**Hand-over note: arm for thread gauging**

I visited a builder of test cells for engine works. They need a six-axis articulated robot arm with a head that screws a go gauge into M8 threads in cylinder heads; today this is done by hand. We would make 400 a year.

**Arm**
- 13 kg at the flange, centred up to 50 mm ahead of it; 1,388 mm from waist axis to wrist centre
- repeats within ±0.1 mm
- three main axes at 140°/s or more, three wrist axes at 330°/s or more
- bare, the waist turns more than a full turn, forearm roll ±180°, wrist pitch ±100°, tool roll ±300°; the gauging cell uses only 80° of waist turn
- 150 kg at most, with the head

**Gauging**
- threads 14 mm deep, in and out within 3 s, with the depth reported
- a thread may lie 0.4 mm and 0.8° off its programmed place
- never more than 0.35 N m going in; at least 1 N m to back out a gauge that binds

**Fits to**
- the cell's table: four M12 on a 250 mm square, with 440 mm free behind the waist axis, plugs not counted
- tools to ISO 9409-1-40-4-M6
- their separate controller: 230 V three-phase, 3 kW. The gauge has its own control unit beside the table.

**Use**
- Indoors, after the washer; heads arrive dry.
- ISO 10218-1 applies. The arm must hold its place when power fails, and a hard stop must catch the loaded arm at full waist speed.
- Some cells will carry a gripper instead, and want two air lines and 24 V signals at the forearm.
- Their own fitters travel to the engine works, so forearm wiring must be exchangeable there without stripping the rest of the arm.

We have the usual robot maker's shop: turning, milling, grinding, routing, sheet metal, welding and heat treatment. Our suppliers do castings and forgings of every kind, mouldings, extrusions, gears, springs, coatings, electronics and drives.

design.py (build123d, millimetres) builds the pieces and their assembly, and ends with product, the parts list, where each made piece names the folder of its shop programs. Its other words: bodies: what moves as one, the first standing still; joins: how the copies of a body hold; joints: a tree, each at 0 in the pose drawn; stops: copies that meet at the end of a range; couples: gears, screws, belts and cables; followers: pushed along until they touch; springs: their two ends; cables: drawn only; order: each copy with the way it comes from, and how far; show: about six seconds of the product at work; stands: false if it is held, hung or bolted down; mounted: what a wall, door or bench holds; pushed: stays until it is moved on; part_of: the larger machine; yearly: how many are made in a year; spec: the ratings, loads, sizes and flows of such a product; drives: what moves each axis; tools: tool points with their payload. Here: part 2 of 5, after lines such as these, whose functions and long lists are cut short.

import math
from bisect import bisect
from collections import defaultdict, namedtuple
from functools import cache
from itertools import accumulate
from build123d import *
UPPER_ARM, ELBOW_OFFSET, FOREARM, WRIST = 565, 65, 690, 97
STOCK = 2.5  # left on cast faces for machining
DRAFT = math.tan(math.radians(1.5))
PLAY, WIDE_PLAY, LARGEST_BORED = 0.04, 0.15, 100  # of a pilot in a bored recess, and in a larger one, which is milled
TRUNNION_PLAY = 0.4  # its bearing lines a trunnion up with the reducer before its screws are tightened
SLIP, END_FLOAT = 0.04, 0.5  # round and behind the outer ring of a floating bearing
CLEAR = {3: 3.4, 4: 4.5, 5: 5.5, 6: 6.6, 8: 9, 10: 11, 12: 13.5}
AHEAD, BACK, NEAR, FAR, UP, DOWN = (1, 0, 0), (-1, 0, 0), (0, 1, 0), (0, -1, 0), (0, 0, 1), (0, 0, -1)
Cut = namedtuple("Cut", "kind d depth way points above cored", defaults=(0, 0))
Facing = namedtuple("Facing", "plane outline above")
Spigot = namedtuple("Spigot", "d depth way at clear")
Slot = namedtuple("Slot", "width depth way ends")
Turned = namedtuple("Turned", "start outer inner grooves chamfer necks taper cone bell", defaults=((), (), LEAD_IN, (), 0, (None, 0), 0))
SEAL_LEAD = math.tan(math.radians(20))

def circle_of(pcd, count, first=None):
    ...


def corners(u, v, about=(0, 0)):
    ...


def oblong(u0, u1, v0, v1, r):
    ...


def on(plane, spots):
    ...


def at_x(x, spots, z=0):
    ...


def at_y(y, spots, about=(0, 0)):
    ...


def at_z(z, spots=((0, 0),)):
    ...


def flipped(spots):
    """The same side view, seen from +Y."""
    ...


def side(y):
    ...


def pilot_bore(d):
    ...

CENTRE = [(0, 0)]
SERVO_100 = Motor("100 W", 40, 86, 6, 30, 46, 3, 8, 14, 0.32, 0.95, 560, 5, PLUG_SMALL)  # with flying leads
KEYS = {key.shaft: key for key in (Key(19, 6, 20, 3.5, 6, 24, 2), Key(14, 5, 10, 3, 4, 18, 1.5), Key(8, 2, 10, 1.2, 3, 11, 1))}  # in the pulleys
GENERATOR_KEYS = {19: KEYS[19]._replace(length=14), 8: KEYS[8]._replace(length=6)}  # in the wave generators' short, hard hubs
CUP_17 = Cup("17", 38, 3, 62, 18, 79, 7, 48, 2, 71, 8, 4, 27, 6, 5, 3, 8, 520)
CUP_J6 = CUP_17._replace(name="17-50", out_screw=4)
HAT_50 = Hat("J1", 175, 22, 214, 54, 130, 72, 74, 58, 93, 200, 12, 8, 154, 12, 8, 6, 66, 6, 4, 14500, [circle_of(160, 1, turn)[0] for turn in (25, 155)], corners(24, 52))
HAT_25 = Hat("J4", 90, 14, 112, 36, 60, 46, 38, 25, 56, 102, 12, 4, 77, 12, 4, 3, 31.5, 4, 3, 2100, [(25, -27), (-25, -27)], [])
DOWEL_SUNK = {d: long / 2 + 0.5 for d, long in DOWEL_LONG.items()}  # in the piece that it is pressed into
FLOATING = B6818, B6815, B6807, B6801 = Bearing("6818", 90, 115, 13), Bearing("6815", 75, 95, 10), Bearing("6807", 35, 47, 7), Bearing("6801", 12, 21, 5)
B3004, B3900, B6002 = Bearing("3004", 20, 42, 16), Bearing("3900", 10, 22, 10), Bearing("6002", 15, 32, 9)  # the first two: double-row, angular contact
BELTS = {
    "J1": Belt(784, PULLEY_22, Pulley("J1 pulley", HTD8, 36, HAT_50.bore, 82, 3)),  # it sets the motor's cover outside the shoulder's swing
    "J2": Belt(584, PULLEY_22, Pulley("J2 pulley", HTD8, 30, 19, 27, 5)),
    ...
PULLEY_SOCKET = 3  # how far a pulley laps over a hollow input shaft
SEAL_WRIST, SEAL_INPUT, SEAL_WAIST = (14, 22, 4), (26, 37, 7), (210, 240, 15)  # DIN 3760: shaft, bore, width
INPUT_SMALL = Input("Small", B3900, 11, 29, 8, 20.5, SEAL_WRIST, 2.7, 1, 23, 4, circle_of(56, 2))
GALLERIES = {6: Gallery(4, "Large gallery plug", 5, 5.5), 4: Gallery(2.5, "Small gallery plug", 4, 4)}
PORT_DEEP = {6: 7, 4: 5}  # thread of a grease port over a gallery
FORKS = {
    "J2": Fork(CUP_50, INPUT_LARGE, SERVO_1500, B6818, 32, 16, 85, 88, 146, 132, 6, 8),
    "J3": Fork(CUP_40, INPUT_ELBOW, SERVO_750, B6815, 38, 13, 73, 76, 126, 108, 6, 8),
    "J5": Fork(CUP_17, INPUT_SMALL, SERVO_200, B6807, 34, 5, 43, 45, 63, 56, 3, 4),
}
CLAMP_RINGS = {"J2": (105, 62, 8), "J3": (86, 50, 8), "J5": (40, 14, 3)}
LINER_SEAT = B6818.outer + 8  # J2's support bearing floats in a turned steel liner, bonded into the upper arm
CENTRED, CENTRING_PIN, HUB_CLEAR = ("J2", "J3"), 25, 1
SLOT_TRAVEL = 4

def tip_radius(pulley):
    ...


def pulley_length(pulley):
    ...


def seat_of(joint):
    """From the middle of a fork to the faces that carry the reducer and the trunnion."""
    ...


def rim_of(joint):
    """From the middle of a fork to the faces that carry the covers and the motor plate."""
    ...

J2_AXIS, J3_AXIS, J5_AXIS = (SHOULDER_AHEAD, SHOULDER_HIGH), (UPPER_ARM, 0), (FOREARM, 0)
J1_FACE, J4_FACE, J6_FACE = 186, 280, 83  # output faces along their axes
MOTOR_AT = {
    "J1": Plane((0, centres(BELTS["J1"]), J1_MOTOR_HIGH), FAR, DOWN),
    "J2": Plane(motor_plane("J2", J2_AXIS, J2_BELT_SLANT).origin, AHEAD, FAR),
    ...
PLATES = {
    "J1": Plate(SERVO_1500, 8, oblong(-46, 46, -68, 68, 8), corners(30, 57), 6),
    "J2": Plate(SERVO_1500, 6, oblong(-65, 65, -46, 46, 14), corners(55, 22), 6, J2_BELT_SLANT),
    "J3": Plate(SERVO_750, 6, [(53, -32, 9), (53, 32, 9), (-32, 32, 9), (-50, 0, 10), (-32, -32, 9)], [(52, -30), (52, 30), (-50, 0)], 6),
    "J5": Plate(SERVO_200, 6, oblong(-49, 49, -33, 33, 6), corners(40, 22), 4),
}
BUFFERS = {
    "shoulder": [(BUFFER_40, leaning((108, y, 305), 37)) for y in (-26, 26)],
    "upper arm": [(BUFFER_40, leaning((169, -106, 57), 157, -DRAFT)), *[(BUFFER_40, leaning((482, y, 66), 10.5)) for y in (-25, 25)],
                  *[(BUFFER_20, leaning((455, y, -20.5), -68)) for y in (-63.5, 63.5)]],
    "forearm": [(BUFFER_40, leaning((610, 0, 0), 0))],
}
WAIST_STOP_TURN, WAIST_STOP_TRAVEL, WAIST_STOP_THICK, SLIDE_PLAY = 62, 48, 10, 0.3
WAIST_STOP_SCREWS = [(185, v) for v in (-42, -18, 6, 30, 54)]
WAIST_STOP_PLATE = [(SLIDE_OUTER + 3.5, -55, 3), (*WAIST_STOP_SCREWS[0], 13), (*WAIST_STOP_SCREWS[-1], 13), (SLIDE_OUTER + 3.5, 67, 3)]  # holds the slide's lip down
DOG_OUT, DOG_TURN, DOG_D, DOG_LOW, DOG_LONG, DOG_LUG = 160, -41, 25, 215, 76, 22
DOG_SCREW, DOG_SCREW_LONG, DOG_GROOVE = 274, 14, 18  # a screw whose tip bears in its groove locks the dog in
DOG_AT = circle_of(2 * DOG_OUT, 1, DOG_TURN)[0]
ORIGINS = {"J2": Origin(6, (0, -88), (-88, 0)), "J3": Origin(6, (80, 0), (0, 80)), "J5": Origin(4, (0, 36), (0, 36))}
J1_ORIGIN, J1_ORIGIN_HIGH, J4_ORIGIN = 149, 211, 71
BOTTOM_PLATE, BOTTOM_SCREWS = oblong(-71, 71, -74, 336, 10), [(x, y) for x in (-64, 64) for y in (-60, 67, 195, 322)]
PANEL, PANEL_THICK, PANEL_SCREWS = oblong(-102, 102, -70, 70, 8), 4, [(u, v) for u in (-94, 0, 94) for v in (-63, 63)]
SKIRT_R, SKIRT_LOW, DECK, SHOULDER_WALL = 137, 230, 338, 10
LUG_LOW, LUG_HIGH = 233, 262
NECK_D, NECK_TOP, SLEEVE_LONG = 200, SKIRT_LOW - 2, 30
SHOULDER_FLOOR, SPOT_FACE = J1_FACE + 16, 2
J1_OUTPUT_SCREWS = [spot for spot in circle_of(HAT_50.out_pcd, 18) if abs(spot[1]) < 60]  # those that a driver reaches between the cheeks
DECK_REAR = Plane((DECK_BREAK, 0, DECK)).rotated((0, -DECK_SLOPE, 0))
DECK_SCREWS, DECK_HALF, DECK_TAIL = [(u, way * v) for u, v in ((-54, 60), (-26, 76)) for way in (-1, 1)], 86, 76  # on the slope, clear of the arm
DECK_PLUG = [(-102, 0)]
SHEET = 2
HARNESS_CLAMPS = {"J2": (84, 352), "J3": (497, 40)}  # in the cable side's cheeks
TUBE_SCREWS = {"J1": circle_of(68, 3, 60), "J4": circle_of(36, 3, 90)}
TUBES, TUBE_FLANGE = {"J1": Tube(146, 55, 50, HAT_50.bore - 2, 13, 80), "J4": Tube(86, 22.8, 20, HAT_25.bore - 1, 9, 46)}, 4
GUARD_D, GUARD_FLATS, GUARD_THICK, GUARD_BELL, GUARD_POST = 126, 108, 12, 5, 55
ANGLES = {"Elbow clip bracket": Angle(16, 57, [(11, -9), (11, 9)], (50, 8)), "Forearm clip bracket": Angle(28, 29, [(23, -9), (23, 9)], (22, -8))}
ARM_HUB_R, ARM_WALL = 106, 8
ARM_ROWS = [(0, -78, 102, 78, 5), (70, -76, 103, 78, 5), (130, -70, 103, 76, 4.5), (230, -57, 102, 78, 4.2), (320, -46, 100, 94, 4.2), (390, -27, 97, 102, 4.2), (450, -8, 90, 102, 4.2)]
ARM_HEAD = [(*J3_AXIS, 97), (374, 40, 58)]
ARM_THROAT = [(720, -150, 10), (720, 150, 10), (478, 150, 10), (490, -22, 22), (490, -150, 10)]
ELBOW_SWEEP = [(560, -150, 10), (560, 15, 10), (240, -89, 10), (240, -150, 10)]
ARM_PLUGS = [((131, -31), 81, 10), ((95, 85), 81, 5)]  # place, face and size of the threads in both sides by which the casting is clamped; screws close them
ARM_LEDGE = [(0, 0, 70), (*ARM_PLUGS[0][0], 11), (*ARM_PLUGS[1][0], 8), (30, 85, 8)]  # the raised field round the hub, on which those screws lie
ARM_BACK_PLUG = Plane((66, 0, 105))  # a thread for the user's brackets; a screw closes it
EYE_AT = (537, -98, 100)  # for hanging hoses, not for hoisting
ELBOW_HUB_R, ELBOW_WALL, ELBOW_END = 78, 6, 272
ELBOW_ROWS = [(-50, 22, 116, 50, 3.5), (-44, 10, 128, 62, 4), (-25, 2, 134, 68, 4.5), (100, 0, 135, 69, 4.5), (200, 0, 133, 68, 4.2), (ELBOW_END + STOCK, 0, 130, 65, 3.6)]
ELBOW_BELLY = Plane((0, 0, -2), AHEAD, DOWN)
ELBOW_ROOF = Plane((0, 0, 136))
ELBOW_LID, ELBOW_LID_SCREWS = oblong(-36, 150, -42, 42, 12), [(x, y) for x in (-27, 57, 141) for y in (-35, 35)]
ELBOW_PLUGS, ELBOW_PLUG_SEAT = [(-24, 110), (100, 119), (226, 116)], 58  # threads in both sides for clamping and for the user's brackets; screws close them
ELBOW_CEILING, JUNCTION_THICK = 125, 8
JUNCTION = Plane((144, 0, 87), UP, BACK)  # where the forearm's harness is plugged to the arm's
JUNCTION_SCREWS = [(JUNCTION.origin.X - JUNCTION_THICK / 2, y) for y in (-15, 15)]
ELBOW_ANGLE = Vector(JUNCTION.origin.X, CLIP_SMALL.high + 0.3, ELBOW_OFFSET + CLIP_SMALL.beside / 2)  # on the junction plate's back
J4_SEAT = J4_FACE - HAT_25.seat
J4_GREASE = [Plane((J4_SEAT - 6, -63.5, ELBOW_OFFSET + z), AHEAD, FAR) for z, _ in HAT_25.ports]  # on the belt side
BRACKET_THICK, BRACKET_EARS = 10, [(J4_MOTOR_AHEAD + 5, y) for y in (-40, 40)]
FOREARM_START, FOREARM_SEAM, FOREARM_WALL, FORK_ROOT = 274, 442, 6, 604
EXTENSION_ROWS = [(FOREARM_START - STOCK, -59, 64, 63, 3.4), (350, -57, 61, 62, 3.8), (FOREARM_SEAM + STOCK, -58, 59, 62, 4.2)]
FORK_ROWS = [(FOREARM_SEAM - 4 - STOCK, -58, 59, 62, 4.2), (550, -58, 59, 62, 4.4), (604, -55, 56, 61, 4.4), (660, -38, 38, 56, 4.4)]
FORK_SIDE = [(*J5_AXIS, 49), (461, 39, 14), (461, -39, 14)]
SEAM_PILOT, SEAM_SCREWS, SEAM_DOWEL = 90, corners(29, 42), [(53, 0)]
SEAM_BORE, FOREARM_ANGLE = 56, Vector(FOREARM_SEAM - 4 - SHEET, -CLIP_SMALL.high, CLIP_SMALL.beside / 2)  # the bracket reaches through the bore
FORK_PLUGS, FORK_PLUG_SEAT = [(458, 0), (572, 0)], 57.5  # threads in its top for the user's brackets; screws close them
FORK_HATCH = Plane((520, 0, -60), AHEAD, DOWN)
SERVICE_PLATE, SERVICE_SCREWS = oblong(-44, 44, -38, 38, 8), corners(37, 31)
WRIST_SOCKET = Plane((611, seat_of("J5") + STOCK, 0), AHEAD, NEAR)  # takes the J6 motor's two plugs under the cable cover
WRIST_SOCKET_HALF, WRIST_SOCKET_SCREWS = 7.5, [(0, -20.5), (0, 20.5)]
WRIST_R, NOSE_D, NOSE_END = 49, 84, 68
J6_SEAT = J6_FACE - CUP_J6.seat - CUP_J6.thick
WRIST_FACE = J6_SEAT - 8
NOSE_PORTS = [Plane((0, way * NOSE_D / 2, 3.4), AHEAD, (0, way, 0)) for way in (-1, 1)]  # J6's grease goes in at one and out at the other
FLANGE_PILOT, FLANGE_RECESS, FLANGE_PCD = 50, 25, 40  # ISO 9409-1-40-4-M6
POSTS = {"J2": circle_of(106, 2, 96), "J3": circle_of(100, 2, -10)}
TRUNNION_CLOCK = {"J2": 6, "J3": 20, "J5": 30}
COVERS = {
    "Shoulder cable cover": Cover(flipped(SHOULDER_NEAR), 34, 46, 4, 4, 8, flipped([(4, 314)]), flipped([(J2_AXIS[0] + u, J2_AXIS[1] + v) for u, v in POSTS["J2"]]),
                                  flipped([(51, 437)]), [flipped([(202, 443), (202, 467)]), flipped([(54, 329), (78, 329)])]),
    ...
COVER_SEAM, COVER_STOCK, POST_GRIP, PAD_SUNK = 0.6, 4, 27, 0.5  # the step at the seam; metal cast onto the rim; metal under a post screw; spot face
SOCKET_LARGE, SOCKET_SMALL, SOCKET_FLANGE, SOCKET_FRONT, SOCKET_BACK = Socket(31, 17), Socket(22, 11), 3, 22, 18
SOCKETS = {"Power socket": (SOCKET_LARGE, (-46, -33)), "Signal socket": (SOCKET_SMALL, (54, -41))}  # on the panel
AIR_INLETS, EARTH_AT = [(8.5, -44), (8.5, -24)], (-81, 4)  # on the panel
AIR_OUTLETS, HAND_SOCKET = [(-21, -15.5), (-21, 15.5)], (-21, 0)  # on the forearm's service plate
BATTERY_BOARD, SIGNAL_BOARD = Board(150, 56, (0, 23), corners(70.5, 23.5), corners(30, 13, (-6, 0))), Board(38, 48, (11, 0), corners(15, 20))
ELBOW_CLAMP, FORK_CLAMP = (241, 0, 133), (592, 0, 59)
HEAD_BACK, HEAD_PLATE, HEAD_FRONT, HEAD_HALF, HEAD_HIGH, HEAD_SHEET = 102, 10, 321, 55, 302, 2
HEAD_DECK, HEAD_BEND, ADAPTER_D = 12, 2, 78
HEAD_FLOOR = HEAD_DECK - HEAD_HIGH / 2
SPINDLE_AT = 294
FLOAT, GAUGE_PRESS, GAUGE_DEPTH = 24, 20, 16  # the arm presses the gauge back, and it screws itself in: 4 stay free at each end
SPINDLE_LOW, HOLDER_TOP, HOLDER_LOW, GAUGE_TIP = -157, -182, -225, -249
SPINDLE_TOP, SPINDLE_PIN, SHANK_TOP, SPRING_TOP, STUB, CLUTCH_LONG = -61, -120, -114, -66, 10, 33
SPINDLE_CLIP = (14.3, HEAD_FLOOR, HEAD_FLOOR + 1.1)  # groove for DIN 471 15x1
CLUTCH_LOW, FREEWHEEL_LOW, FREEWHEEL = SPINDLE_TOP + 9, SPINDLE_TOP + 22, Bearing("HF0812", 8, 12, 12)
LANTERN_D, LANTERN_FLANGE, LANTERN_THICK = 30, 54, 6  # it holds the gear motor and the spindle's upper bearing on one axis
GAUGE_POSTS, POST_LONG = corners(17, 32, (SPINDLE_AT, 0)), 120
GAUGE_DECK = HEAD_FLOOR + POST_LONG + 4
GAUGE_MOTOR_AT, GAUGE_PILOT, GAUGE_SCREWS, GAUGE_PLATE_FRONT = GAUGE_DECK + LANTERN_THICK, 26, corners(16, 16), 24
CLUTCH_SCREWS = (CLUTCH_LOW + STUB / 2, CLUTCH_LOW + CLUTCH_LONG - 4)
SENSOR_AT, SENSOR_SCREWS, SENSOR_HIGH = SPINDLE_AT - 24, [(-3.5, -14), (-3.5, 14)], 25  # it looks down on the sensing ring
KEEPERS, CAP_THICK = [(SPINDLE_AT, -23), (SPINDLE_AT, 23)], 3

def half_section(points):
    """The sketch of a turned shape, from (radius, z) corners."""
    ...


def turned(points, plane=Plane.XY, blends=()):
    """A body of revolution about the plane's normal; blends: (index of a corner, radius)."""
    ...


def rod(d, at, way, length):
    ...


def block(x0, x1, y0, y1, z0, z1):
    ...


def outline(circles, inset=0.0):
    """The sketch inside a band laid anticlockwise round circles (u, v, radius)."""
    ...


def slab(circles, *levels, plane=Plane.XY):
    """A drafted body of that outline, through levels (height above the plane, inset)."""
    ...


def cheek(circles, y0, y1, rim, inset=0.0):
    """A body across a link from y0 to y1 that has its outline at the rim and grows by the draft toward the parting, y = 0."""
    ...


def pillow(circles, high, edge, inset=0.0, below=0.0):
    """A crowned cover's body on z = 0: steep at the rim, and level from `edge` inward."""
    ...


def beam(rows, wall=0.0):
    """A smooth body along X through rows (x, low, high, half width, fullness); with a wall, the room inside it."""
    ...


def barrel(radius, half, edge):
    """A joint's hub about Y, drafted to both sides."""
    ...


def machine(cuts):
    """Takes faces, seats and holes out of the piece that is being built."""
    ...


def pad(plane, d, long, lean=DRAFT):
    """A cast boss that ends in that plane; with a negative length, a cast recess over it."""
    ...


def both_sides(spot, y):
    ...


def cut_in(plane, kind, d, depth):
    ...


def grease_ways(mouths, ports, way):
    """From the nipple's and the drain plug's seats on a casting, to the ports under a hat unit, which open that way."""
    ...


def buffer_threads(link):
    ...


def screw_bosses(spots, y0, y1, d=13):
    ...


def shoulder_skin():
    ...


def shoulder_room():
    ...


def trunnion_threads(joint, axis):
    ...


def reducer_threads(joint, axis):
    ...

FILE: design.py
def clamping_spots(joint):
    """In line with some of the reducer's threads, the cable side's cheek has threads by which it is clamped for machining; screws close them."""
    return circle_of(FORKS[joint].unit.pcd, FORKS[joint].unit.count)[1::4]


def clamping_threads(joint, axis):
    pan = seat_of(joint) + STOCK
    return Cut("thread", 6, pan - FORKS[joint].gap, NEAR, at_y(pan, clamping_spots(joint), axis))


def fork_cuts(joint, axis):
    """The seats and threads in a fork's two cheeks."""
    fork, unit, seat, origin = FORKS[joint], FORKS[joint].unit, seat_of(joint), ORIGINS[joint]
    wall, pilot = seat - fork.gap, fork.bearing.outer + 1
    return [
        Cut("seat", unit.flange + 2, 0, FAR, at_y(-seat, CENTRE, axis), STOCK, unit.body - 2 * STOCK),
        Cut("fit", pilot_bore(unit.body), wall + 1, FAR, at_y(-seat, CENTRE, axis), cored=unit.body - 2 * STOCK),
        reducer_threads(joint, axis),
        Cut("thread", PLATES[joint].screw, 14, FAR, on(MOTOR_AT[joint], PLATES[joint].slots)),
        Cut("seat", fork.trunnion + 2, 0, NEAR, at_y(seat, CENTRE, axis), STOCK, pilot - 2 * STOCK),
        Cut("fit", pilot, wall + 1, NEAR, at_y(seat, CENTRE, axis), cored=pilot - 2 * STOCK),
        trunnion_threads(joint, axis),
        Cut("ream", origin.d, wall + STOCK + 1, NEAR, at_y(seat + STOCK, [origin.in_fork], axis)),
        *([Cut("tap", 5, 10, NEAR, at_y(seat + STOCK, [HARNESS_CLAMPS[joint]]))] if joint in HARNESS_CLAMPS else []),
    ]


def hub_cuts(joint):
    """The seats and holes in the link that swings inside a fork."""
    fork, unit, bearing = FORKS[joint], FORKS[joint].unit, FORKS[joint].bearing
    floor, shoulder = fork.face + unit.proud - 1.5, bearing.outer - bearing.wide // 2 - 1
    housing = LINER_SEAT if bearing.outer > LARGEST_BORED else bearing.outer + SLIP
    recess, dowel_hole = (floor - fork.face, FAR, at_y(-floor, CENTRE)), Cut("ream", unit.dowel, DOWEL_SUNK[unit.dowel], FAR, at_y(-fork.face, [(unit.out_pcd / 2, 0)]))
    if joint in CENTRED:
        locating = [Cut("seat", unit.hub + HUB_CLEAR, *recess), dowel_hole, Cut("fit", CENTRING_PIN, fork.wall + 1, NEAR, at_y(fork.wall - fork.face, CENTRE))]
    else:
        locating = [Cut("fit", unit.hub, *recess), dowel_hole]
    return [
        Cut("seat", unit.body + 3, 0, FAR, at_y(-floor, CENTRE), STOCK if joint != "J5" else fork.hub - floor),
        Cut("drill", CLEAR[unit.out_screw], fork.wall + STOCK, FAR, at_y(-fork.face, circle_of(unit.out_pcd, unit.out_count))),
        Cut("fit", housing, bearing.wide + END_FLOAT, NEAR, at_y(fork.hub, CENTRE), cored=shoulder - 2 * STOCK),
        Cut("seat", shoulder, 8, NEAR, at_y(fork.hub - bearing.wide, CENTRE), cored=shoulder - 2 * STOCK),
        Cut("seat", shoulder - 2, 0, NEAR, at_y(fork.wall - fork.face, CENTRE), STOCK if joint != "J5" else 3 * STOCK),
        *locating,
        Cut("ream", ORIGINS[joint].d, 6, NEAR, at_y(fork.hub, [ORIGINS[joint].in_hub])),
    ]


def rim_cuts(joint, near, far):
    """The two faces that carry a fork's covers, and their threads."""
    rim, cuts = rim_of(joint), []
    for y, cover in ((rim, COVERS[near]), (-rim, COVERS[far])):
        cuts.append(Facing(side(y), [(u, v, r + 1) for u, v, r in cover.outline], STOCK))
        cuts.append(Cut("tap", cover.screw, 2.5 * cover.screw, tuple(side(y).z_dir), on(side(y), cover.screws)))
    return cuts


SHOULDER_CUTS = [
    Cut("seat", 215, 0, DOWN, at_z(J1_FACE - 4), STOCK, HAT_50.bore - 2 - 2 * STOCK),
    Spigot(NECK_D, NECK_TOP - (J1_FACE - 4), DOWN, (0, 0, J1_FACE - 4), 212),
    Cut("fit", pilot_bore(HAT_50.hub), 4, DOWN, at_z(J1_FACE - 4), cored=HAT_50.bore - 2 - 2 * STOCK),
    Cut("fit", TUBES["J1"].pilot, 18, DOWN, at_z(J1_FACE), cored=HAT_50.bore - 2 - 2 * STOCK),
    Cut("drill", CLEAR[HAT_50.out_screw], SHOULDER_FLOOR - J1_FACE, DOWN, at_z(J1_FACE, J1_OUTPUT_SCREWS)),
    Cut("ream", HAT_50.dowel, DOWEL_SUNK[HAT_50.dowel], DOWN, at_z(J1_FACE, [(HAT_50.out_pcd / 2, 0)])),
    Cut("sink", 16.5, SPOT_FACE, UP, at_z(SHOULDER_FLOOR, J1_OUTPUT_SCREWS)),
    Cut("thread", 4, SHOULDER_FLOOR - J1_FACE, DOWN, at_z(J1_FACE, TUBE_SCREWS["J1"])),
    *rim_cuts("J2", "Shoulder cable cover", "Shoulder belt cover"),
    *fork_cuts("J2", J2_AXIS),
    Cut("ream", DOG_D, DOG_LOW + DOG_LONG - LUG_LOW, DOWN, at_z(LUG_LOW, [DOG_AT]), 1),
    Cut("ream", 8, LUG_HIGH - LUG_LOW + 2, DOWN, [(-J1_ORIGIN, 0, LUG_LOW)], 1),
]
J1_TUBE_SEAT = Cut("seat", TUBES["J1"].flange + 2, SPOT_FACE, UP, at_z(SHOULDER_FLOOR), cored=TUBES["J1"].pilot - 2 * STOCK)
DOG_LOCK = Plane((DOG_AT[0] + DOG_GROOVE / 2 + DOG_SCREW_LONG, DOG_AT[1], DOG_SCREW), NEAR, AHEAD)
SHOULDER_SLANTED = [Cut("thread", 4, SHOULDER_WALL + 1, tuple(DECK_REAR.z_dir), on(DECK_REAR, DECK_SCREWS)),
                    Cut("thread", 6, SHOULDER_WALL + 1, tuple(DECK_REAR.z_dir), on(DECK_REAR, DECK_PLUG)), *buffer_threads("shoulder"),
                    cut_in(DOG_LOCK, "thread", 6, DOG_SCREW_LONG - 3)]


def make_shoulder():
    with BuildPart() as shoulder:
        add(shoulder_skin())
        add(shoulder_room(), mode=Mode.SUBTRACT)
        machine([clamping_threads("J2", J2_AXIS), *SHOULDER_CUTS, J1_TUBE_SEAT, *SHOULDER_SLANTED])
    return shoulder.part


def reducer_pocket(joint, radius, wall=0.0):
    """The cast pocket that the reducer reaches into; with a wall, the metal round it."""
    fork = FORKS[joint]
    floor = fork.face - fork.wall - STOCK if wall else fork.face + fork.unit.proud - 1.5 + STOCK
    return turned([(0, floor), (radius + wall, floor), (radius + wall + 2, fork.hub + 5), (0, fork.hub + 5)], Plane((0, 0, 0), BACK, FAR), [(1, 3 + wall / 2)])


def bearing_boss(joint):
    fork = FORKS[joint]
    return rod((LINER_SEAT if joint == "J2" else fork.bearing.outer) + 18, (0, fork.hub - fork.bearing.wide - 5, 0), NEAR, 30)


def origin_boss(joint):
    return pad(both_sides(ORIGINS[joint].in_hub, FORKS[joint].hub - 0.6)[0], 16, 13)


def buffer_lug(seat):
    """Stands out of the upper arm's belt side, and carries a buffer to the shoulder's cheek."""
    across = Plane((seat.origin.X, 0, seat.origin.Z), seat.x_dir, FAR)
    return slab(oblong(-24, 24, 0, 32, 3), *[(reach - seat.origin.Y, reach * DRAFT) for reach in (-48, 20)], plane=across)


def fork_gap(wall=0.0, half=FORKS["J3"].gap):
    """What the elbow block sweeps between the upper arm's cheeks."""
    return [slab(circles, (-half, -wall), (half, -wall), plane=Plane.XZ) for circles in (ARM_THROAT, ELBOW_SWEEP)]


@cache
def upper_arm_skin():
    rim = rim_of("J3")
    with BuildPart() as skin:
        add(beam(ARM_ROWS))
        add(barrel(ARM_HUB_R, FORKS["J2"].hub, 5))
        add(cheek(ARM_HEAD, -rim - STOCK, rim + STOCK, rim))
        add(fork_gap(), mode=Mode.SUBTRACT)
        ledge = ARM_PLUGS[0][1]
        add([slab(ARM_LEDGE, (-ledge, 0), (0, -9), (ledge, 0), plane=Plane.XZ), pad(ARM_BACK_PLUG, 12, 5, 0.08)])
        add(buffer_lug(BUFFERS["upper arm"][0][1]))
        add([pad(seat, buffer.d + 6, 21) for buffer, seat in BUFFERS["upper arm"][1:]])
        add(turned([(0, 0), (8, 0), (7, 8), (0, 8)], Plane(Vector(EYE_AT) - Vector(0, 0, 8))))
    return skin.part


@cache
def upper_arm_room():
    rim = rim_of("J3")
    with BuildPart() as room:
        add(beam(ARM_ROWS, ARM_WALL))
        add(barrel(ARM_HUB_R - ARM_WALL, FORKS["J2"].hub - 9, 5))
        add([reducer_pocket("J2", 91, 10), bearing_boss("J2"), origin_boss("J2")], mode=Mode.SUBTRACT)
        add(cheek(ARM_HEAD, -rim - 5, rim + 5, rim, 7))
        add(fork_gap(7, seat_of("J3") + STOCK), mode=Mode.SUBTRACT)
        add(block(300, 462, -rim - 6, -rim + 12, -70, 110), mode=Mode.SUBTRACT)  # web that carries the motor
        add(slab(oblong(-43, 43, -41.5, 41.5, 8), (5, 0), (-16, 0), plane=MOTOR_AT["J3"]))
        add(screw_bosses(flipped(COVERS["Arm cable cover"].screws), 90, rim + 6), mode=Mode.SUBTRACT)
        add(screw_bosses(COVERS["Arm belt cover"].screws, -rim - 6, -seat_of("J3")), mode=Mode.SUBTRACT)
    return room.part


UPPER_ARM_CUTS = [
    *hub_cuts("J2"),
    *rim_cuts("J3", "Arm cable cover", "Arm belt cover"),
    *fork_cuts("J3", J3_AXIS),
]
UPPER_ARM_CLAMPING = [clamping_threads("J3", J3_AXIS), *[cut_in(face, "thread", d, 30) for spot, y, d in ARM_PLUGS for face in both_sides(spot, y)]]
UPPER_ARM_SLANTED = [Cut("thread", 6, 11, UP, [EYE_AT]), cut_in(ARM_BACK_PLUG, "thread", 5, 11), *buffer_threads("upper arm")]


def make_upper_arm():
    with BuildPart() as arm:
        add(upper_arm_skin())
        add([upper_arm_room(), reducer_pocket("J2", 91)], mode=Mode.SUBTRACT)
        machine(UPPER_ARM_CLAMPING + UPPER_ARM_CUTS + UPPER_ARM_SLANTED)
    return arm.part


@cache
def elbow_skin():
    with BuildPart() as skin:
        add(beam(ELBOW_ROWS))
        add(barrel(ELBOW_HUB_R, FORKS["J3"].hub, 3))
        add(slab(COVERS["J4 motor cover"].outline, (-22, 0), (STOCK, 0), plane=ELBOW_BELLY))
        add(slab(ELBOW_LID, (-14, 0), (STOCK, 0), plane=ELBOW_ROOF))
        add(rod(22, Vector(ELBOW_CLAMP) - Vector(0, 0, 4), UP, 6))
        add(cheek(oblong(247, ELBOW_END - 1, -12, 12, 3), -26, 26, 26))  # lug for the J4 origin pin
        add(cheek(oblong(97, 123, ELBOW_BELLY.origin.Z - STOCK, 24, 2), -FORKS["J3"].hub, FORKS["J3"].hub, FORKS["J3"].hub))  # ears that meet the buffers
        add(origin_boss("J3"))
        add([pad(face, 9, -12, 0.08) for spot in ELBOW_PLUGS for face in both_sides(spot, ELBOW_PLUG_SEAT)], mode=Mode.SUBTRACT)
    return skin.part


@cache
def elbow_room():
    with BuildPart() as room:
        add(beam(ELBOW_ROWS, ELBOW_WALL))
        add(block(-41, J4_SEAT - 12, -80, 80, 10, ELBOW_CEILING), mode=Mode.INTERSECT)
        add(barrel(ELBOW_HUB_R - ELBOW_WALL, FORKS["J3"].hub - 7, 4))
        add([reducer_pocket("J3", 68, 7), bearing_boss("J3"), origin_boss("J3")], mode=Mode.SUBTRACT)
        add([pad(face, 17, 14, -DRAFT) for spot in ELBOW_PLUGS for face in both_sides(spot, ELBOW_PLUG_SEAT + 6)], mode=Mode.SUBTRACT)
        add(slab(oblong(90, 230, -33, 33, 5), (-20, 0), (5, 0), plane=ELBOW_BELLY))
        add(slab(oblong(-20, 134, -28, 28, 10), (-20, 0), (5, 0), plane=ELBOW_ROOF))
        add(rod(HAT_25.spigot - 2 * STOCK, (J4_SEAT - 20, 0, ELBOW_OFFSET), AHEAD, 30))
        add(rod(HAT_25.flange + 2 - 2 * STOCK, (J4_SEAT + STOCK, 0, ELBOW_OFFSET), AHEAD, 32))
    return room.part


ELBOW_CUTS = [
    *hub_cuts("J3"),
    Cut("seat", 170, 0, AHEAD, at_x(ELBOW_END, CENTRE, ELBOW_OFFSET), STOCK, HAT_25.flange - 3),
    Cut("seat", HAT_25.flange + 2, ELBOW_END - J4_SEAT, AHEAD, at_x(ELBOW_END, CENTRE, ELBOW_OFFSET), cored=HAT_25.spigot - 2 * STOCK),
    Cut("fit", HAT_25.spigot, 13, AHEAD, at_x(J4_SEAT, CENTRE, ELBOW_OFFSET), cored=HAT_25.spigot - 2 * STOCK),
    Cut("tap", HAT_25.screw, 10, AHEAD, at_x(J4_SEAT, circle_of(HAT_25.pcd, HAT_25.count), ELBOW_OFFSET)),
    Cut("sink", 14, 0, FAR, [tuple(mouth.origin) for mouth in J4_GREASE], 4),
    *grease_ways(J4_GREASE, at_x(J4_SEAT, [port[::-1] for port in HAT_25.ports], ELBOW_OFFSET), AHEAD),
    Facing(ELBOW_BELLY, oblong(82, 245, -78, 78, 12), 2 * STOCK),
    Cut("tap", 3, 7.5, DOWN, on(ELBOW_BELLY, COVERS["J4 motor cover"].screws)),
    Cut("tap", 4, 11, DOWN, on(ELBOW_BELLY, BRACKET_EARS)),
    Facing(ELBOW_ROOF, oblong(-50, 165, -55, 55, 12), STOCK),
    Cut("thread", 4, 12, UP, on(ELBOW_ROOF, ELBOW_LID_SCREWS)),
    Cut("seat", 24, 0, UP, [ELBOW_CLAMP], 2.2),
    Cut("tap", 5, 10, UP, [ELBOW_CLAMP]),
    Cut("sink", 8, 4.5, UP, on(ELBOW_ROOF, JUNCTION_SCREWS)),
    Cut("drill", CLEAR[4], ELBOW_ROOF.origin.Z - ELBOW_CEILING, UP, on(ELBOW_ROOF, JUNCTION_SCREWS)),
    Cut("ream", 6, 10, AHEAD, [(ELBOW_END, 0, ELBOW_OFFSET - J4_ORIGIN)]),
]
ELBOW_CLAMPING = [cut_in(face, "thread", 4, 9) for spot in ELBOW_PLUGS for face in both_sides(spot, ELBOW_PLUG_SEAT)]


def make_elbow_block():
    with BuildPart() as elbow:
        add(elbow_skin())
        add([elbow_room(), reducer_pocket("J3", 68)], mode=Mode.SUBTRACT)
        machine(ELBOW_CLAMPING + ELBOW_CUTS)
    return elbow.part

@cache
def extension_skin():
    with BuildPart() as skin:
        add(beam(EXTENSION_ROWS))
        add(cheek(oblong(FOREARM_START - 1.8, FOREARM_START + 12, -8, 8, 1.5), -56, -J4_ORIGIN - 7, J4_ORIGIN + 7))  # lug for the J4 origin pin
    return skin.part


@cache
def extension_room():
    with BuildPart() as room:
        add(beam(EXTENSION_ROWS, FOREARM_WALL))
        mouth = SEAM_PILOT / 2 - STOCK
        add(turned([(0, J4_FACE + 10 + SPOT_FACE), (90, J4_FACE + 10 + SPOT_FACE), (90, FOREARM_SEAM - 34), (mouth, FOREARM_SEAM - 16), (0, FOREARM_SEAM - 16)], Plane.YZ), mode=Mode.INTERSECT)
        add(rod(2 * mouth, (FOREARM_SEAM - 30, 0, 0), AHEAD, 36))
        add(rod(HAT_25.bore - 1 - 2 * STOCK, (FOREARM_START - 6, 0, 0), AHEAD, 30))
    return room.part


EXTENSION_CUTS = [
    Cut("seat", 165, 0, BACK, at_x(FOREARM_START, CENTRE), STOCK, HAT_25.bore - 6),
    Cut("fit", HAT_25.hub, J4_FACE - FOREARM_START, BACK, at_x(FOREARM_START, CENTRE), cored=HAT_25.bore - 6),
    Cut("fit", TUBES["J4"].pilot, 14, BACK, at_x(J4_FACE, CENTRE), cored=HAT_25.bore - 6),
    Cut("drill", CLEAR[HAT_25.out_screw], 10 + SPOT_FACE, BACK, at_x(J4_FACE, circle_of(HAT_25.out_pcd, HAT_25.out_count))),
    Cut("ream", HAT_25.dowel, DOWEL_SUNK[HAT_25.dowel], BACK, at_x(J4_FACE, [(0, HAT_25.out_pcd / 2)])),
    Cut("seat", 165, 0, AHEAD, at_x(FOREARM_SEAM, CENTRE), STOCK, SEAM_PILOT - 2 * STOCK),
    Cut("fit", SEAM_PILOT, 19, AHEAD, at_x(FOREARM_SEAM, CENTRE), cored=SEAM_PILOT - 2 * STOCK),
    Cut("sink", 12, SPOT_FACE, AHEAD, at_x(J4_FACE + 10 + SPOT_FACE, circle_of(HAT_25.out_pcd, HAT_25.out_count))),
    Cut("seat", TUBES["J4"].flange + 2, SPOT_FACE, AHEAD, at_x(J4_FACE + 10 + SPOT_FACE, CENTRE), cored=HAT_25.bore - 6),
    Cut("thread", 4, 10 + SPOT_FACE, BACK, at_x(J4_FACE, TUBE_SCREWS["J4"])),
    Cut("tap", 6, 12, AHEAD, at_x(FOREARM_SEAM, SEAM_SCREWS)),
    Cut("ream", 6, 8, AHEAD, at_x(FOREARM_SEAM, SEAM_DOWEL)),
    Cut("ream", 6, 14, BACK, [(FOREARM_START, -J4_ORIGIN, 0)]),
]


def make_forearm_extension():
    with BuildPart() as extension:
        add(extension_skin())
        add(extension_room(), mode=Mode.SUBTRACT)
        machine(EXTENSION_CUTS)
    return extension.part


@cache
def fork_skin():
    rim, gap = rim_of("J5"), FORKS["J5"].gap
    with BuildPart() as skin:
        add(beam(FORK_ROWS))
        add(cheek(FORK_SIDE, -rim - STOCK, rim + STOCK, rim))
        add(slab(SERVICE_PLATE, (-12, 0), (STOCK, 0), plane=FORK_HATCH))
        add(rod(22, Vector(FORK_CLAMP) - Vector(0, 0, 6), UP, 8))
        add(slab(oblong(FORK_ROOT, 800, -gap, gap, 6), (-90, 0), (90, 0)), mode=Mode.SUBTRACT)
        add([pad(seat, buffer.d + 4, 8) for buffer, seat in BUFFERS["forearm"]])
    return skin.part


@cache
def fork_room():
    rim, pan = rim_of("J5"), seat_of("J5") + STOCK
    with BuildPart() as room:
        add(cheek(FORK_SIDE, -rim - 5, rim + 5, rim, 5.5))
        add(slab(oblong(-42, 42, -50, 50, 12), (FOREARM_SEAM, 0), (FORK_ROOT, 1), plane=Plane.YZ))
        add([block(FORK_ROOT - FOREARM_WALL, 800, -pan, pan, -70, 70), block(400, FOREARM_SEAM + 10, -80, 80, -70, 70)], mode=Mode.SUBTRACT)
        add(block(484, FORK_ROOT, -rim - 6, -rim + 9.5, -60, 60), mode=Mode.SUBTRACT)  # web that carries the motor
        add(slab(oblong(-33, 33, -31.5, 31.5, 6), (5, 0), (-14, 0), plane=MOTOR_AT["J5"]))
        add(screw_bosses(COVERS["Wrist cable cover"].screws, 50, rim + 6, 11), mode=Mode.SUBTRACT)
        add(screw_bosses(COVERS["Wrist belt cover"].screws, -rim - 6, -50, 11), mode=Mode.SUBTRACT)
        add([slab(oblong(-32, 32, -26, 26, 6), (-16, 0), (5, 0), plane=FORK_HATCH), rod(SEAM_BORE - 2 * STOCK, (FOREARM_SEAM - 10, 0, 0), AHEAD, 25)])
    return room.part


FORK_CUTS = [
    Cut("seat", 165, 0, BACK, at_x(FOREARM_SEAM - 4, CENTRE), STOCK, SEAM_BORE - 2 * STOCK),
    Spigot(SEAM_PILOT - PLAY, 4, BACK, (FOREARM_SEAM - 4, 0, 0), 165),
    Cut("seat", SEAM_BORE, 15, BACK, at_x(FOREARM_SEAM - 4, CENTRE), cored=SEAM_BORE - 2 * STOCK),
    Cut("tap", 4, 9, BACK, at_x(FOREARM_SEAM - 4, [(FOREARM_ANGLE.Y - y, z) for y, z in ANGLES["Forearm clip bracket"].screws], FOREARM_ANGLE.Z)),
    Cut("drill", CLEAR[6], 10, BACK, at_x(FOREARM_SEAM, SEAM_SCREWS)),
    Cut("sink", 6.1, 8, BACK, at_x(FOREARM_SEAM, SEAM_DOWEL)),
    Cut("drill", 11, 8, AHEAD, at_x(FORK_ROOT, SEAM_SCREWS)),  # the driver's way to the seam screws
    *rim_cuts("J5", "Wrist cable cover", "Wrist belt cover"),
    *fork_cuts("J5", J5_AXIS),
    Facing(FORK_HATCH, oblong(-58, 58, -52, 52, 12), STOCK),
    Cut("thread", 4, 12, DOWN, on(FORK_HATCH, SERVICE_SCREWS)),
    Cut("seat", 24, 0, UP, [FORK_CLAMP], 2.2),
    Cut("thread", 5, 11, UP, [FORK_CLAMP]),
    Cut("sink", 9, 0, UP, at_z(FORK_PLUG_SEAT, FORK_PLUGS), 2), Cut("thread", 4, 9, UP, at_z(FORK_PLUG_SEAT, FORK_PLUGS)),
    Cut("tap", 3, 6, NEAR, on(WRIST_SOCKET, WRIST_SOCKET_SCREWS)),
    *[cut_in(seat, "thread", buffer.stud, 12.5) for buffer, seat in BUFFERS["forearm"]],
]


def make_forearm_fork():
    with BuildPart() as fork:
        add(fork_skin())
        add(fork_room(), mode=Mode.SUBTRACT)
        machine(FORK_CUTS)
    return fork.part


@cache
def wrist_skin():
    with BuildPart() as skin:
        add(barrel(WRIST_R, FORKS["J5"].hub, 8))
        add(rod(NOSE_D, (0, 0, 0), AHEAD, WRIST_FACE + STOCK))
    return skin.part


@cache
def wrist_room():
    half = SERVO_100.frame / 2 + STOCK
    with BuildPart() as room:
        add(slab(oblong(-half, half, -half, half, 5), (-38, 0), (WRIST_FACE + 6, 0), plane=Plane.YZ))
        add(slab(oblong(0, 32, -half, half, 5), (-38, 0), (22, 0), plane=Plane.YZ))  # way of the motor's leads
        add(slab(oblong(0, 30, -10, 10, 4), (0, 0), (WRIST_FACE + 6, 0), plane=Plane.YZ))  # and of their outlet, as the motor goes in
    return room.part


NOSE_PILOT = 62
WRIST_CUTS = [
    *hub_cuts("J5"),
    Cut("seat", NOSE_D + 6, 0, AHEAD, at_x(WRIST_FACE, CENTRE), STOCK, 44),
    Cut("fit", NOSE_PILOT, 3, AHEAD, at_x(WRIST_FACE, CENTRE), cored=44),
    Cut("tap", CUP_J6.screw, 12, AHEAD, at_x(WRIST_FACE, circle_of(CUP_J6.pcd, CUP_J6.count))),
]


def make_wrist_housing():
    with BuildPart() as wrist:
        add(wrist_skin())
        add(wrist_room(), mode=Mode.SUBTRACT)
        machine(WRIST_CUTS)
    return wrist.part


# ================================================================ covers: the rim lies on z = 0
def toward_edge(cover, spot):
    ways = [Vector(u, v) for u, v in circle_of(2, 72, 0)]
    return min(ways, key=lambda way: max(way.dot(Vector(u, v) - Vector(spot)) + r for u, v, r in cover.outline))


def cover_boss(r, spot, low, high, lean):
    return turned([(0, low), (r, low), (r + lean * DRAFT * (high - low), high), (0, high)], Plane((*spot, 0)))


@cache
def cover_skin(name):
    cover = COVERS[name]
    with BuildPart() as skin:
        add(pillow(cover.outline, cover.high, cover.edge, COVER_SEAM, COVER_STOCK))
        for spot in cover.pads:
            add(cover_boss(11, spot, cover.high - 14, cover.high + 1.5, -2))
    return skin.part


@cache
def cover_room(name):
    cover = COVERS[name]
    with BuildPart() as room:
        add(pillow(cover.outline, cover.high - cover.wall, cover.edge - cover.wall + 1.5, COVER_SEAM + cover.wall, COVER_STOCK + 1))
        for spot in cover.screws:
            root = Vector(spot) + toward_edge(cover, spot) * 9
            add(slab([(*spot, cover.screw + 2.5), (root.X, root.Y, cover.screw + 3)], (-COVER_STOCK - 2, 0), (cover.high, -DRAFT * cover.high)), mode=Mode.SUBTRACT)
        for spot in cover.posts:
            add(cover_boss(cover.screw + 2.5, spot, -COVER_STOCK - 2, cover.high, 1), mode=Mode.SUBTRACT)
        for spot in cover.pads:
            add(cover_boss(6, spot, cover.high - 17, cover.high, 2), mode=Mode.SUBTRACT)
    return room.part


def notch(cover, spot):
    """The scallop in which a rim screw's head lies: it opens toward the nearest edge."""
    top, out = Vector(*spot, cover.high + 1), toward_edge(cover, spot)
    return Slot(2 * cover.screw, top.Z - cover.grip, UP, (tuple(top + out * 9), tuple(top)))


def cover_cuts(name):
    cover = COVERS[name]
    return [
        Facing(Plane((0, 0, 0), AHEAD, DOWN), [(u, v, r + 14) for u, v, r in flipped(cover.outline)], COVER_STOCK),
        *[notch(cover, spot) for spot in cover.screws],
        *[Cut("sink", 2 * cover.screw, cover.high - POST_GRIP, UP, at_z(cover.high, [spot]), 0.5) for spot in cover.posts],
        Cut("drill", CLEAR[cover.screw], cover.grip, DOWN, at_z(0, cover.screws)),
        *[Cut("drill", CLEAR[cover.screw], POST_GRIP, DOWN, at_z(0, [spot])) for spot in cover.posts],
        *[cut for spot in cover.pads for cut in (Cut("seat", 28, 0, UP, at_z(cover.high - PAD_SUNK, [spot]), 2.2), Cut("tap", 5, 10, UP, at_z(cover.high - PAD_SUNK, [spot])))],
        *[Slot(12, 2.6, UP, at_z(cover.high + 1, ends)) for ends in cover.labels],
    ]


def make_cover(name):
    with BuildPart() as cover:
        add(cover_skin(name))
        add(cover_room(name), mode=Mode.SUBTRACT)
        machine(cover_cuts(name))
    return cover.part


def contour(shape, inside=False):
    """(radius, z) corners of a turned shape's outside or bore, with a lead-in on every edge that stands out."""
    steps, out, c = (shape.inner, -1, shape.chamfer) if inside else (shape.outer, 1, shape.chamfer)
    steps, points, low = steps or [(0, shape.outer[-1][1])], [], shape.start
    for k, (d, high) in enumerate(steps):
        free = [d > 5 * inside and (not 0 <= j < len(steps) or out * (d - steps[j][0]) > 3 * c) for j in (k - 1, k + 1)]
        points += [(d / 2 - out * c, low), (d / 2, low + c)] if free[0] else [(d / 2, low)]
        long, deep = (shape.cone[1], shape.cone[1] * SEAL_LEAD) if k == shape.cone[0] and not inside else (c, c)
        points += [(d / 2, high - long), (d / 2 - out * deep, high)] if free[1] else [(d / 2, high)]
        low = high
    if shape.taper and not inside:
        r = steps[0][0] / 2
        points[:2] = [(r - shape.taper * SEAL_LEAD, shape.start), (r, shape.start + shape.taper)]
    if shape.bell and inside:
        points[:2] = [(steps[0][0] / 2, shape.start)]
    return points


def make_turned(shape, cuts=()):
    with BuildPart() as piece:
        revolve(half_section(contour(shape) + contour(shape, inside=True)[::-1]), Axis.Z)
        if shape.bell:
            fillet(piece.edges().filter_by(GeomType.CIRCLE).group_by(Axis.Z)[0].sort_by(SortBy.RADIUS)[0], shape.bell)
        for d, low, high in shape.grooves:
            add(rod(d, (0, 0, low), UP, high - low), mode=Mode.SUBTRACT)
        for d, low, high in shape.necks:
            add(turned([(d / 2, low), (d, low), (d, high), (d / 2, high)]), mode=Mode.SUBTRACT)
        machine(cuts)
    return piece.part


def make_ring(bore, outer, thick):
    with BuildPart() as ring:
        with BuildSketch():
            Circle(outer / 2)
            Circle(bore / 2, mode=Mode.SUBTRACT)
        extrude(amount=thick)
    return ring.part


def key_middle(key, tip, inward):
    return tip + inward * (min(1.2, key.shaft / 10) + key.length / 2)


def keyed_end(key, tip, inward):
    """The key seat and the end thread of a shaft whose tip is at that z."""
    ends = [(key.shaft / 2, 0, key_middle(key, tip, inward) + way * (key.length - key.width) / 2) for way in (-1, 1)]
    return [Slot(key.width, key.sunk, AHEAD, ends), Cut("tap", key.screw, 2.5 * key.screw, (0, 0, -inward), at_z(tip))]


def generator_span(unit):
    """Where the wave generator's hub lies, from the reducer's outer face."""
    return (-14, 3) if unit.bore > 10 else (-7, 1)


def gallery_mouths(joint):
    """A port that lies outside the reducer's grease room is led into it by a gallery, drilled from the flange's rim."""
    unit, kind = FORKS[joint].unit, FORKS[joint].input
    ways = [Vector(port).normalized() for port in kind.ports if math.hypot(*port) > unit.hub / 2]
    return [Plane(way * unit.flange / 2 + Vector(0, 0, kind.thick / 2), UP, way) for way in ways]


def input_housing(joint):
    unit, kind = FORKS[joint].unit, FORKS[joint].input
    bearing, large = kind.bearing, kind is not INPUT_SMALL
    clip, recess = kind.first + bearing.wide, unit.spigot_high + 0.5
    seal = [(kind.seal[1], recess + kind.seal[2]), *([(kind.seal[1] - 3, kind.first - 2)] if large else [])]
    bore = [(unit.spigot, recess), *seal, (bearing.outer - (5 if large else 3.5), kind.first), (bearing.outer, kind.length)]
    mouths, gallery, feed = gallery_mouths(joint), GALLERIES[kind.port], unit.hub / 2 - 2
    holes = [Cut("drill", CLEAR[unit.screw], kind.thick, UP, at_z(kind.thick, circle_of(unit.pcd, unit.count))),
             Cut(*(("tap", kind.port, PORT_DEEP[kind.port]) if mouths else ("thread", kind.port, kind.thick - recess)), UP, at_z(kind.thick, kind.ports))]  # grease in and out
    for mouth in mouths:
        holes += [cut_in(mouth, "blind", gallery.plug_d, gallery.plug_long), cut_in(mouth, "blind", gallery.d, unit.flange / 2 - feed),
                  Cut("blind", gallery.d + 1, kind.thick / 2 - recess, DOWN, [tuple(mouth.z_dir * feed + Vector(0, 0, recess))])]
    return Turned(0, [(unit.flange, kind.thick), (kind.boss, kind.length)], bore, [(kind.clip_groove, clip, clip + kind.clip + 0.1)]), holes


def pulley_seat(joint):
    return FORKS[joint].input.first + FORKS[joint].input.bearing.wide


def input_shaft(joint):
    unit, kind = FORKS[joint].unit, FORKS[joint].input
    low, high = generator_span(unit)
    tip = pulley_seat(joint) + pulley_length(BELTS[joint].large) - 1
    steps = [(unit.bore - 0.02, high), (kind.seal[0], kind.first), (kind.bearing.bore + 0.008, pulley_seat(joint) - 0.5), (unit.bore - 0.02, tip)]
    return Turned(low + 1, steps, chamfer=0.3, cone=(1, kind.cone)), keyed_end(GENERATOR_KEYS[unit.bore], low + 1, 1) + keyed_end(KEYS[unit.bore], tip, -1)


def trunnion(joint):
    """The hollow journal (m5) on a fork's cable side; z = 0 is its flange's seat."""
    fork, bearing, seat = FORKS[joint], FORKS[joint].bearing, seat_of(joint)
    thick, shoulder = fork.trunnion_thick, fork.hub - seat
    steps = [(bearing.bore + 0.016, shoulder), (bearing.bore + 0.3 * (bearing.outer - bearing.bore), shoulder + 2), (bearing.outer + 1 - TRUNNION_PLAY, 0), (fork.trunnion, thick)]
    holes = [Cut("drill", CLEAR[fork.trunnion_screw], thick, UP, at_z(thick, circle_of(fork.trunnion_pcd, 6, -TRUNNION_CLOCK[joint])))]
    posts = [Cut("tap", 4, 7.5, UP, at_z(thick, flipped(POSTS[joint])))] if joint in POSTS else []
    return Turned(shoulder - bearing.wide, steps, [(0.8 * bearing.bore, thick)]), holes + posts


def clamp_ring(joint):
    (outer, bore, thick), unit = CLAMP_RINGS[joint], FORKS[joint].unit
    return Turned(0, [(outer, thick)], [(bore, thick)]), [Cut("drill", CLEAR[unit.out_screw], thick, UP, at_z(thick, circle_of(unit.out_pcd, unit.out_count)))]


def bearing_liner():
    long = B6818.wide + END_FLOAT
    return Turned(-long, [(LINER_SEAT - 0.03, 0)], [(B6818.outer + SLIP, 0)]), []


def centring_pin():
    """Pressed through a hub's wall up to its head, which lies on z = 0; its nose enters the reducer's output."""
    return Turned(-24, [(CENTRING_PIN - 0.01, -12), (CENTRING_PIN + 0.04, 0), (CENTRING_PIN + 2, 4)], necks=[(CENTRING_PIN - 1, -13, -11), (CENTRING_PIN - 1, -2, 0)]), []


def seal_sleeve():
    """The hard, ground track of the waist seal; it is shrunk on the shoulder's neck."""
    return Turned(NECK_TOP - SLEEVE_LONG, [(SEAL_WAIST[0], NECK_TOP)], [(NECK_D - 0.09, NECK_TOP)], taper=9.5), []


def waist_dog():
    """Pressed into the shoulder's lug up to the floor of its hole."""
    return Turned(DOG_LOW, [(DOG_D - 1, LUG_LOW - 2), (DOG_D + 0.04, DOG_LOW + DOG_LONG)], necks=[(DOG_GROOVE, DOG_SCREW - 3.3, DOG_SCREW + 3.3)]), []


def hollow_unit(pulley):
    return next((unit for unit in (HAT_50, HAT_25) if unit.bore == pulley.bore), None)


def pulley_blank(pulley):
    tip, length, unit = 2 * tip_radius(pulley), pulley_length(pulley), hollow_unit(pulley)
    steps = [*([(pulley.boss, pulley.boss_long)] if pulley.boss else []), (round(tip + 6), pulley.boss_long + pulley.tooth.flange), (round(tip, 2), length)]
    if unit:
        holes = Cut("drill", CLEAR[unit.in_screw], length, UP, at_z(length, circle_of(unit.in_pcd, unit.in_count)))
        return Turned(-PULLEY_SOCKET, steps, [(unit.shaft, 0), (pulley.bore, length)], chamfer=0.3), [holes]
    return Turned(0, steps, [(pulley.bore, length)], chamfer=0.3), []


def keyway_top(d):
    return d / 2 + KEYS[d].width - KEYS[d].sunk + 0.3


def make_pulley(pulley):
    """Each pulley has one flange; the two of a belt have theirs on opposite sides."""
    tooth, length, flare = pulley.tooth, pulley_length(pulley), math.radians(GROOVE_FLARE)
    middle = tip_radius(pulley) - tooth.deep + tooth.groove
    gap = outline([(middle, 0, tooth.groove), (middle + 6, 0, tooth.groove + 6 * math.sin(flare))])
    blank = make_turned(*pulley_blank(pulley))
    with BuildPart() as wheel:
        add(blank)
        extrude(Sketch([Pos(0, 0, length) * Rot(0, 0, 360 * k / pulley.teeth) * gap for k in range(pulley.teeth)]), tooth.wide + 2, dir=DOWN, mode=Mode.SUBTRACT)
        if pulley.bore in KEYS:
            half = KEYS[pulley.bore].width / 2
            add(block(0, keyway_top(pulley.bore), -half, half, 0, length), mode=Mode.SUBTRACT)
    return wheel.part


def cable_tube(joint):
    """Keeps the harness off the fast hollow shaft; z = 0 is its flange's seat."""
    tube = TUBES[joint]
    shape = Turned(-tube.length, [(tube.d, -tube.pilot_long), (tube.pilot - 0.06, 0), (tube.flange, TUBE_FLANGE)], [(tube.bore, TUBE_FLANGE)])
    return shape, [Cut("drill", CLEAR[4], TUBE_FLANGE, UP, at_z(TUBE_FLANGE, TUBE_SCREWS[joint]))]


def harness_guard():
    """z = 0 lies on its posts; two flats let it through the base's bottom opening."""
    tube = TUBES["J1"]
    shape = Turned(-GUARD_THICK, [(GUARD_D, 0)], [(tube.bore - 2, -6), (tube.d + 1.5, -2), (80, 0)], bell=GUARD_BELL)
    flats = [Slot(20, GUARD_THICK + 0.5, UP, [(way * (GUARD_FLATS / 2 + 10), y, 0) for y in (-48, 48)]) for way in (-1, 1)]
    return shape, [Cut("sink", CLEAR[4], GUARD_THICK + 0.5, UP, at_z(0, HAT_50.posts)), *flats]


def wrist_nose():
    """Carries the J6 motor and reducer; z = 0 lies on the wrist housing. The liquid gasket under the motor's flange is left out"""
    seat = J6_SEAT - WRIST_FACE
    bore = [(SERVO_100.frame + 16, 0), (SERVO_100.pilot, seat - CUP_J6.spigot_high - 0.5), (CUP_J6.spigot, seat), (CUP_J6.flange + 1, NOSE_END - WRIST_FACE)]
    return Turned(-2.5, [(NOSE_PILOT - PLAY, 0), (NOSE_D, NOSE_END - WRIST_FACE)], bore), [
        Cut("drill", CLEAR[CUP_J6.screw], seat, DOWN, at_z(0, circle_of(CUP_J6.pcd, CUP_J6.count))),
        Cut("thread", SERVO_100.screw, seat, DOWN, at_z(0, circle_of(SERVO_100.pcd, 4))),
        *[cut for port in NOSE_PORTS for cut in (cut_in(port, "tap", 4, 7.5), cut_in(port, "drill", 2.5, (NOSE_D - SERVO_100.pilot) / 2 + 0.5))],
        Cut("ream", 4, 5, BACK, [(-NOSE_D / 2, 0, seat / 2)])]  # a jig with two pins, here and in the flange, sets J6's origin


def tool_flange():
    """ISO 9409-1-40-4-M6; z = 0 lies on the reducer's output."""
    thick = WRIST - J6_FACE
    shape = Turned(-1.5, [(76, thick - 6.5), (FLANGE_PILOT - PLAY, thick)], [(CUP_J6.hub, 0), (12, thick - 5), (FLANGE_RECESS, thick)])
    screws = circle_of(CUP_J6.out_pcd, CUP_J6.out_count, 0)
    return shape, [Cut("sink", 7.5, thick - 5, UP, at_z(thick, screws)), Cut("drill", CLEAR[CUP_J6.out_screw], 5, UP, at_z(5, screws)),
                   Cut("tap", 6, 9, UP, at_z(thick, circle_of(FLANGE_PCD, 4))), Cut("ream", 6, 8, UP, at_z(thick, [(0, FLANGE_PCD / 2)])),
                   Cut("ream", CUP_J6.dowel, DOWEL_SUNK[CUP_J6.dowel], DOWN, at_z(0, [(0, -CUP_J6.out_pcd / 2)])), Cut("ream", 4, 5, BACK, [(-shape.outer[0][0] / 2, 0, 3)])]


def head_adapter():
    thick = HEAD_BACK - WRIST
    return Turned(-6, [(ADAPTER_D, thick), (FLANGE_RECESS - PLAY, thick + 3)], [(FLANGE_PILOT, 0), (16, thick + 3)]), [
        *[cut_in(Plane((u, v, -0.5), z_dir=(u, v, 0)), "tap", 6, 7) for u, v in circle_of(ADAPTER_D, 10)],  # round the rim, for cable clips
        Cut("drill", CLEAR[6], thick, UP, at_z(thick, circle_of(FLANGE_PCD, 4))), Cut("drill", 6.1, thick, UP, at_z(thick, [(0, FLANGE_PCD / 2)]))]


def set_screw_flat(z, d=8):
    return Slot(5, 0.5, BACK, [(-d / 2, y, z) for y in (-6, 6)])


def spindle():
    """Its collar takes the thrust to the lower bearing; the holder's cross pin floats in its two slots; its stub carries the upper bearing and the slip clutch."""
    outer = [(19, HEAD_FLOOR - B6002.wide), (B6002.bore + 0.008, HEAD_FLOOR + 3), (14.8, SPINDLE_TOP - 2), (13.8, SPINDLE_TOP),
             (B6801.bore + 0.008, SPINDLE_TOP + B6801.wide + 1), (B6801.bore - 0.02, CLUTCH_LOW + STUB)]
    shape = Turned(SPINDLE_LOW, outer, [(10, SPRING_TOP), (0, CLUTCH_LOW + STUB)], necks=[SPINDLE_CLIP])
    slots = [Slot(4, 3.5, way, [(0, way[1] * 7.5, SPINDLE_PIN + z) for z in (0.5, FLOAT - 0.5)]) for way in (NEAR, FAR)]
    return shape, [*slots, set_screw_flat(CLUTCH_SCREWS[0], B6801.bore)]


def spindle_lantern():
    """The motor's pilot and the bearing's bore are cut in one chucking; a flat clears the case, and a cross hole leads to the clutch's upper set screw."""
    shape = Turned(SPINDLE_TOP - 2, [(LANTERN_D, GAUGE_DECK), (LANTERN_FLANGE, GAUGE_MOTOR_AT)], [(B6801.outer + 0.02, GAUGE_MOTOR_AT - 3), (GAUGE_PILOT, GAUGE_MOTOR_AT)])
    return shape, [Cut("drill", CLEAR[3], LANTERN_THICK, UP, at_z(GAUGE_MOTOR_AT, GAUGE_SCREWS)), Cut("drill", 5, 5, BACK, [(-LANTERN_D / 2, 0, CLUTCH_SCREWS[1])]),
                   Slot(10, LANTERN_THICK + 0.5, UP, at_z(GAUGE_MOTOR_AT, [(GAUGE_PLATE_FRONT + 5, y) for y in (-20, 20)]))]


def gauge_holder():
    """The shank that slides in the spindle; its stub carries the floating holder."""
    shape = Turned(HOLDER_TOP - STUB, [(7.98, HOLDER_TOP), (9.95, SHANK_TOP)])
    return shape, [Cut("ream", 3, 11, NEAR, [(0, 5, SPINDLE_PIN)]), set_screw_flat(HOLDER_TOP - STUB / 2)]


def sensing_ring():
    shape = Turned(SPINDLE_PIN - 6, [(46, SPINDLE_PIN - 3), (26, SPINDLE_PIN + 4)], [(15, SPINDLE_PIN + 4)])
    return shape, [Cut("ream", 3, 27, NEAR, [(0, 13, SPINDLE_PIN)])]


GROOVE_FLARE = 10
PULLEYS = {pulley.name: pulley for belt in BELTS.values() for pulley in belt[1:]}
TURNED = {
    **{f"{joint} input housing": input_housing(joint) for joint in FORKS},
    **{f"{joint} input shaft": input_shaft(joint) for joint in FORKS},
    **{f"{joint} trunnion": trunnion(joint) for joint in FORKS},
    **{f"{joint} clamp ring": clamp_ring(joint) for joint in CENTRED},
    "J2 bearing liner": bearing_liner(), "Centring pin": centring_pin(), "Seal sleeve": seal_sleeve(), "Waist dog": waist_dog(), "J1 harness guard": harness_guard(),
    "J1 cable tube": cable_tube("J1"), "J4 cable tube": cable_tube("J4"), "Wrist nose": wrist_nose(), "Tool flange": tool_flange(),
    "Head adapter": head_adapter(), "Spindle": spindle(), "Spindle lantern": spindle_lantern(), "Gauge holder": gauge_holder(), "Sensing ring": sensing_ring(),
}

# ================================================================ flat pieces: outline, thickness, cut holes (x, y, d), windows, and what is drilled afterwards
Flat = namedtuple("Flat", "outline thick holes windows cuts", defaults=((), ()))


def sized(spots, d):
    return [(u, v, d) for u, v in spots]


def board_spots(board):
    return [(board.at[0] + u, board.at[1] + v) for u, v in board.holes]


def motor_plate(joint):
    plate = PLATES[joint]
    motor, (du, dv) = plate.motor, circle_of(SLOT_TRAVEL, 1, plate.slant)[0]
    slots = [[(u - du, v - dv, CLEAR[plate.screw] / 2), (u + du, v + dv, CLEAR[plate.screw] / 2)] for u, v in plate.slots]
    return Flat(plate.outline, plate.thick, [(0, 0, motor.pilot + 0.3)], slots, [Cut("thread", motor.screw, plate.thick, UP, at_z(plate.thick, circle_of(motor.pcd, 4)))])


def socket_screws(socket, at=(0, 0)):
    return [(at[0] + way * (socket.long + 7), at[1]) for way in (-1, 1)]


def socket_outline(socket, more_long, more_wide, r, at=(0, 0)):
    return [(u, v, r) for u, v in corners(socket.long + more_long - r, socket.wide + more_wide - r, at)]


SOCKET_SCREWS = [spot for socket in SOCKETS.values() for spot in socket_screws(*socket)]
JUNCTION_TOP = ELBOW_CEILING - JUNCTION.origin.Z
ANGLE_THREADS = [(ELBOW_ANGLE.Z - JUNCTION.origin.Z + z, ELBOW_ANGLE.Y + y) for y, z in ANGLES["Elbow clip bracket"].screws]

FLATS = {
    **{f"{joint} motor plate": motor_plate(joint) for joint in PLATES},
    "Bottom plate": Flat(BOTTOM_PLATE, SHEET, sized(BOTTOM_SCREWS, CLEAR[4])),
    "Connector panel": Flat(PANEL, PANEL_THICK, sized(PANEL_SCREWS, CLEAR[4]) + sized(AIR_INLETS, 12.3) + sized(board_spots(BATTERY_BOARD), 4.2),
                            [socket_outline(socket, 0.3, 0.3, 2, at) for socket, at in SOCKETS.values()], [Cut("thread", 4, PANEL_THICK, UP, at_z(PANEL_THICK, [*SOCKET_SCREWS, EARTH_AT]))]),
    "Elbow lid": Flat(ELBOW_LID, SHEET, sized(ELBOW_LID_SCREWS, CLEAR[4])),
    "Service plate": Flat(SERVICE_PLATE, SHEET, sized(SERVICE_SCREWS, CLEAR[4]) + sized(AIR_OUTLETS, 12.3) + sized([HAND_SOCKET], 8.3) + sized(board_spots(SIGNAL_BOARD), 4.2)),
    "Gauge motor plate": Flat(oblong(SENSOR_AT - 10, SPINDLE_AT + GAUGE_PLATE_FRONT, -39, 39, 5), 4, [(SPINDLE_AT, 0, LANTERN_D + 0.4), *sized(GAUGE_POSTS, CLEAR[4])], (),
                              [Cut("thread", 3, 4, UP, [(SPINDLE_AT + u, v, 4) for u, v in GAUGE_SCREWS]),
                               Cut("drill", CLEAR[3], 4, UP, [(SENSOR_AT + u, v, 4) for u, v in SENSOR_SCREWS])]),
    "Bearing cap": Flat([(*KEEPERS[0], 5.5), (SPINDLE_AT + 1, 0, 18), (*KEEPERS[1], 5.5), (SPINDLE_AT - 1, 0, 18)], CAP_THICK, [(SPINDLE_AT, 0, 27), *sized(KEEPERS, CLEAR[4])]),
    "Waist stop plate": Flat(WAIST_STOP_PLATE, WAIST_STOP_THICK, sized(WAIST_STOP_SCREWS, CLEAR[10])),
    "Junction plate": Flat(oblong(-36, JUNCTION_TOP, -22, 27.5, 2), JUNCTION_THICK, (), [socket_outline(SOCKET_SMALL, 0.3, 0.3, 2)], [
        Cut("thread", 4, JUNCTION_THICK, UP, at_z(JUNCTION_THICK, socket_screws(SOCKET_SMALL) + ANGLE_THREADS)),
        Cut("tap", 4, 11, AHEAD, [(JUNCTION_TOP, y, JUNCTION_THICK / 2) for _, y in JUNCTION_SCREWS])]),
}


def make_flat(flat):
    with BuildPart() as plate:
        extrude(outline(flat.outline), flat.thick, dir=UP)
        for u, v, d in flat.holes:
            with Locations((u, v, flat.thick)):
                Hole(d / 2, flat.thick)
        for window in flat.windows:
            extrude(outline(window), flat.thick, dir=UP, mode=Mode.SUBTRACT)
        machine(flat.cuts)
    return plate.part


KEEPER_D, KEEPER_BORE = round(2 * tip_radius(BELTS["J1"].large) + 6), HAT_50.bore - 0.6
KEEPER_HOLES = sized(circle_of(HAT_50.in_pcd, HAT_50.in_count), CLEAR[HAT_50.in_screw])
J5_RING_HOLES = sized(circle_of(CUP_17.out_pcd, CUP_17.out_count), CLEAR[CUP_17.out_screw])
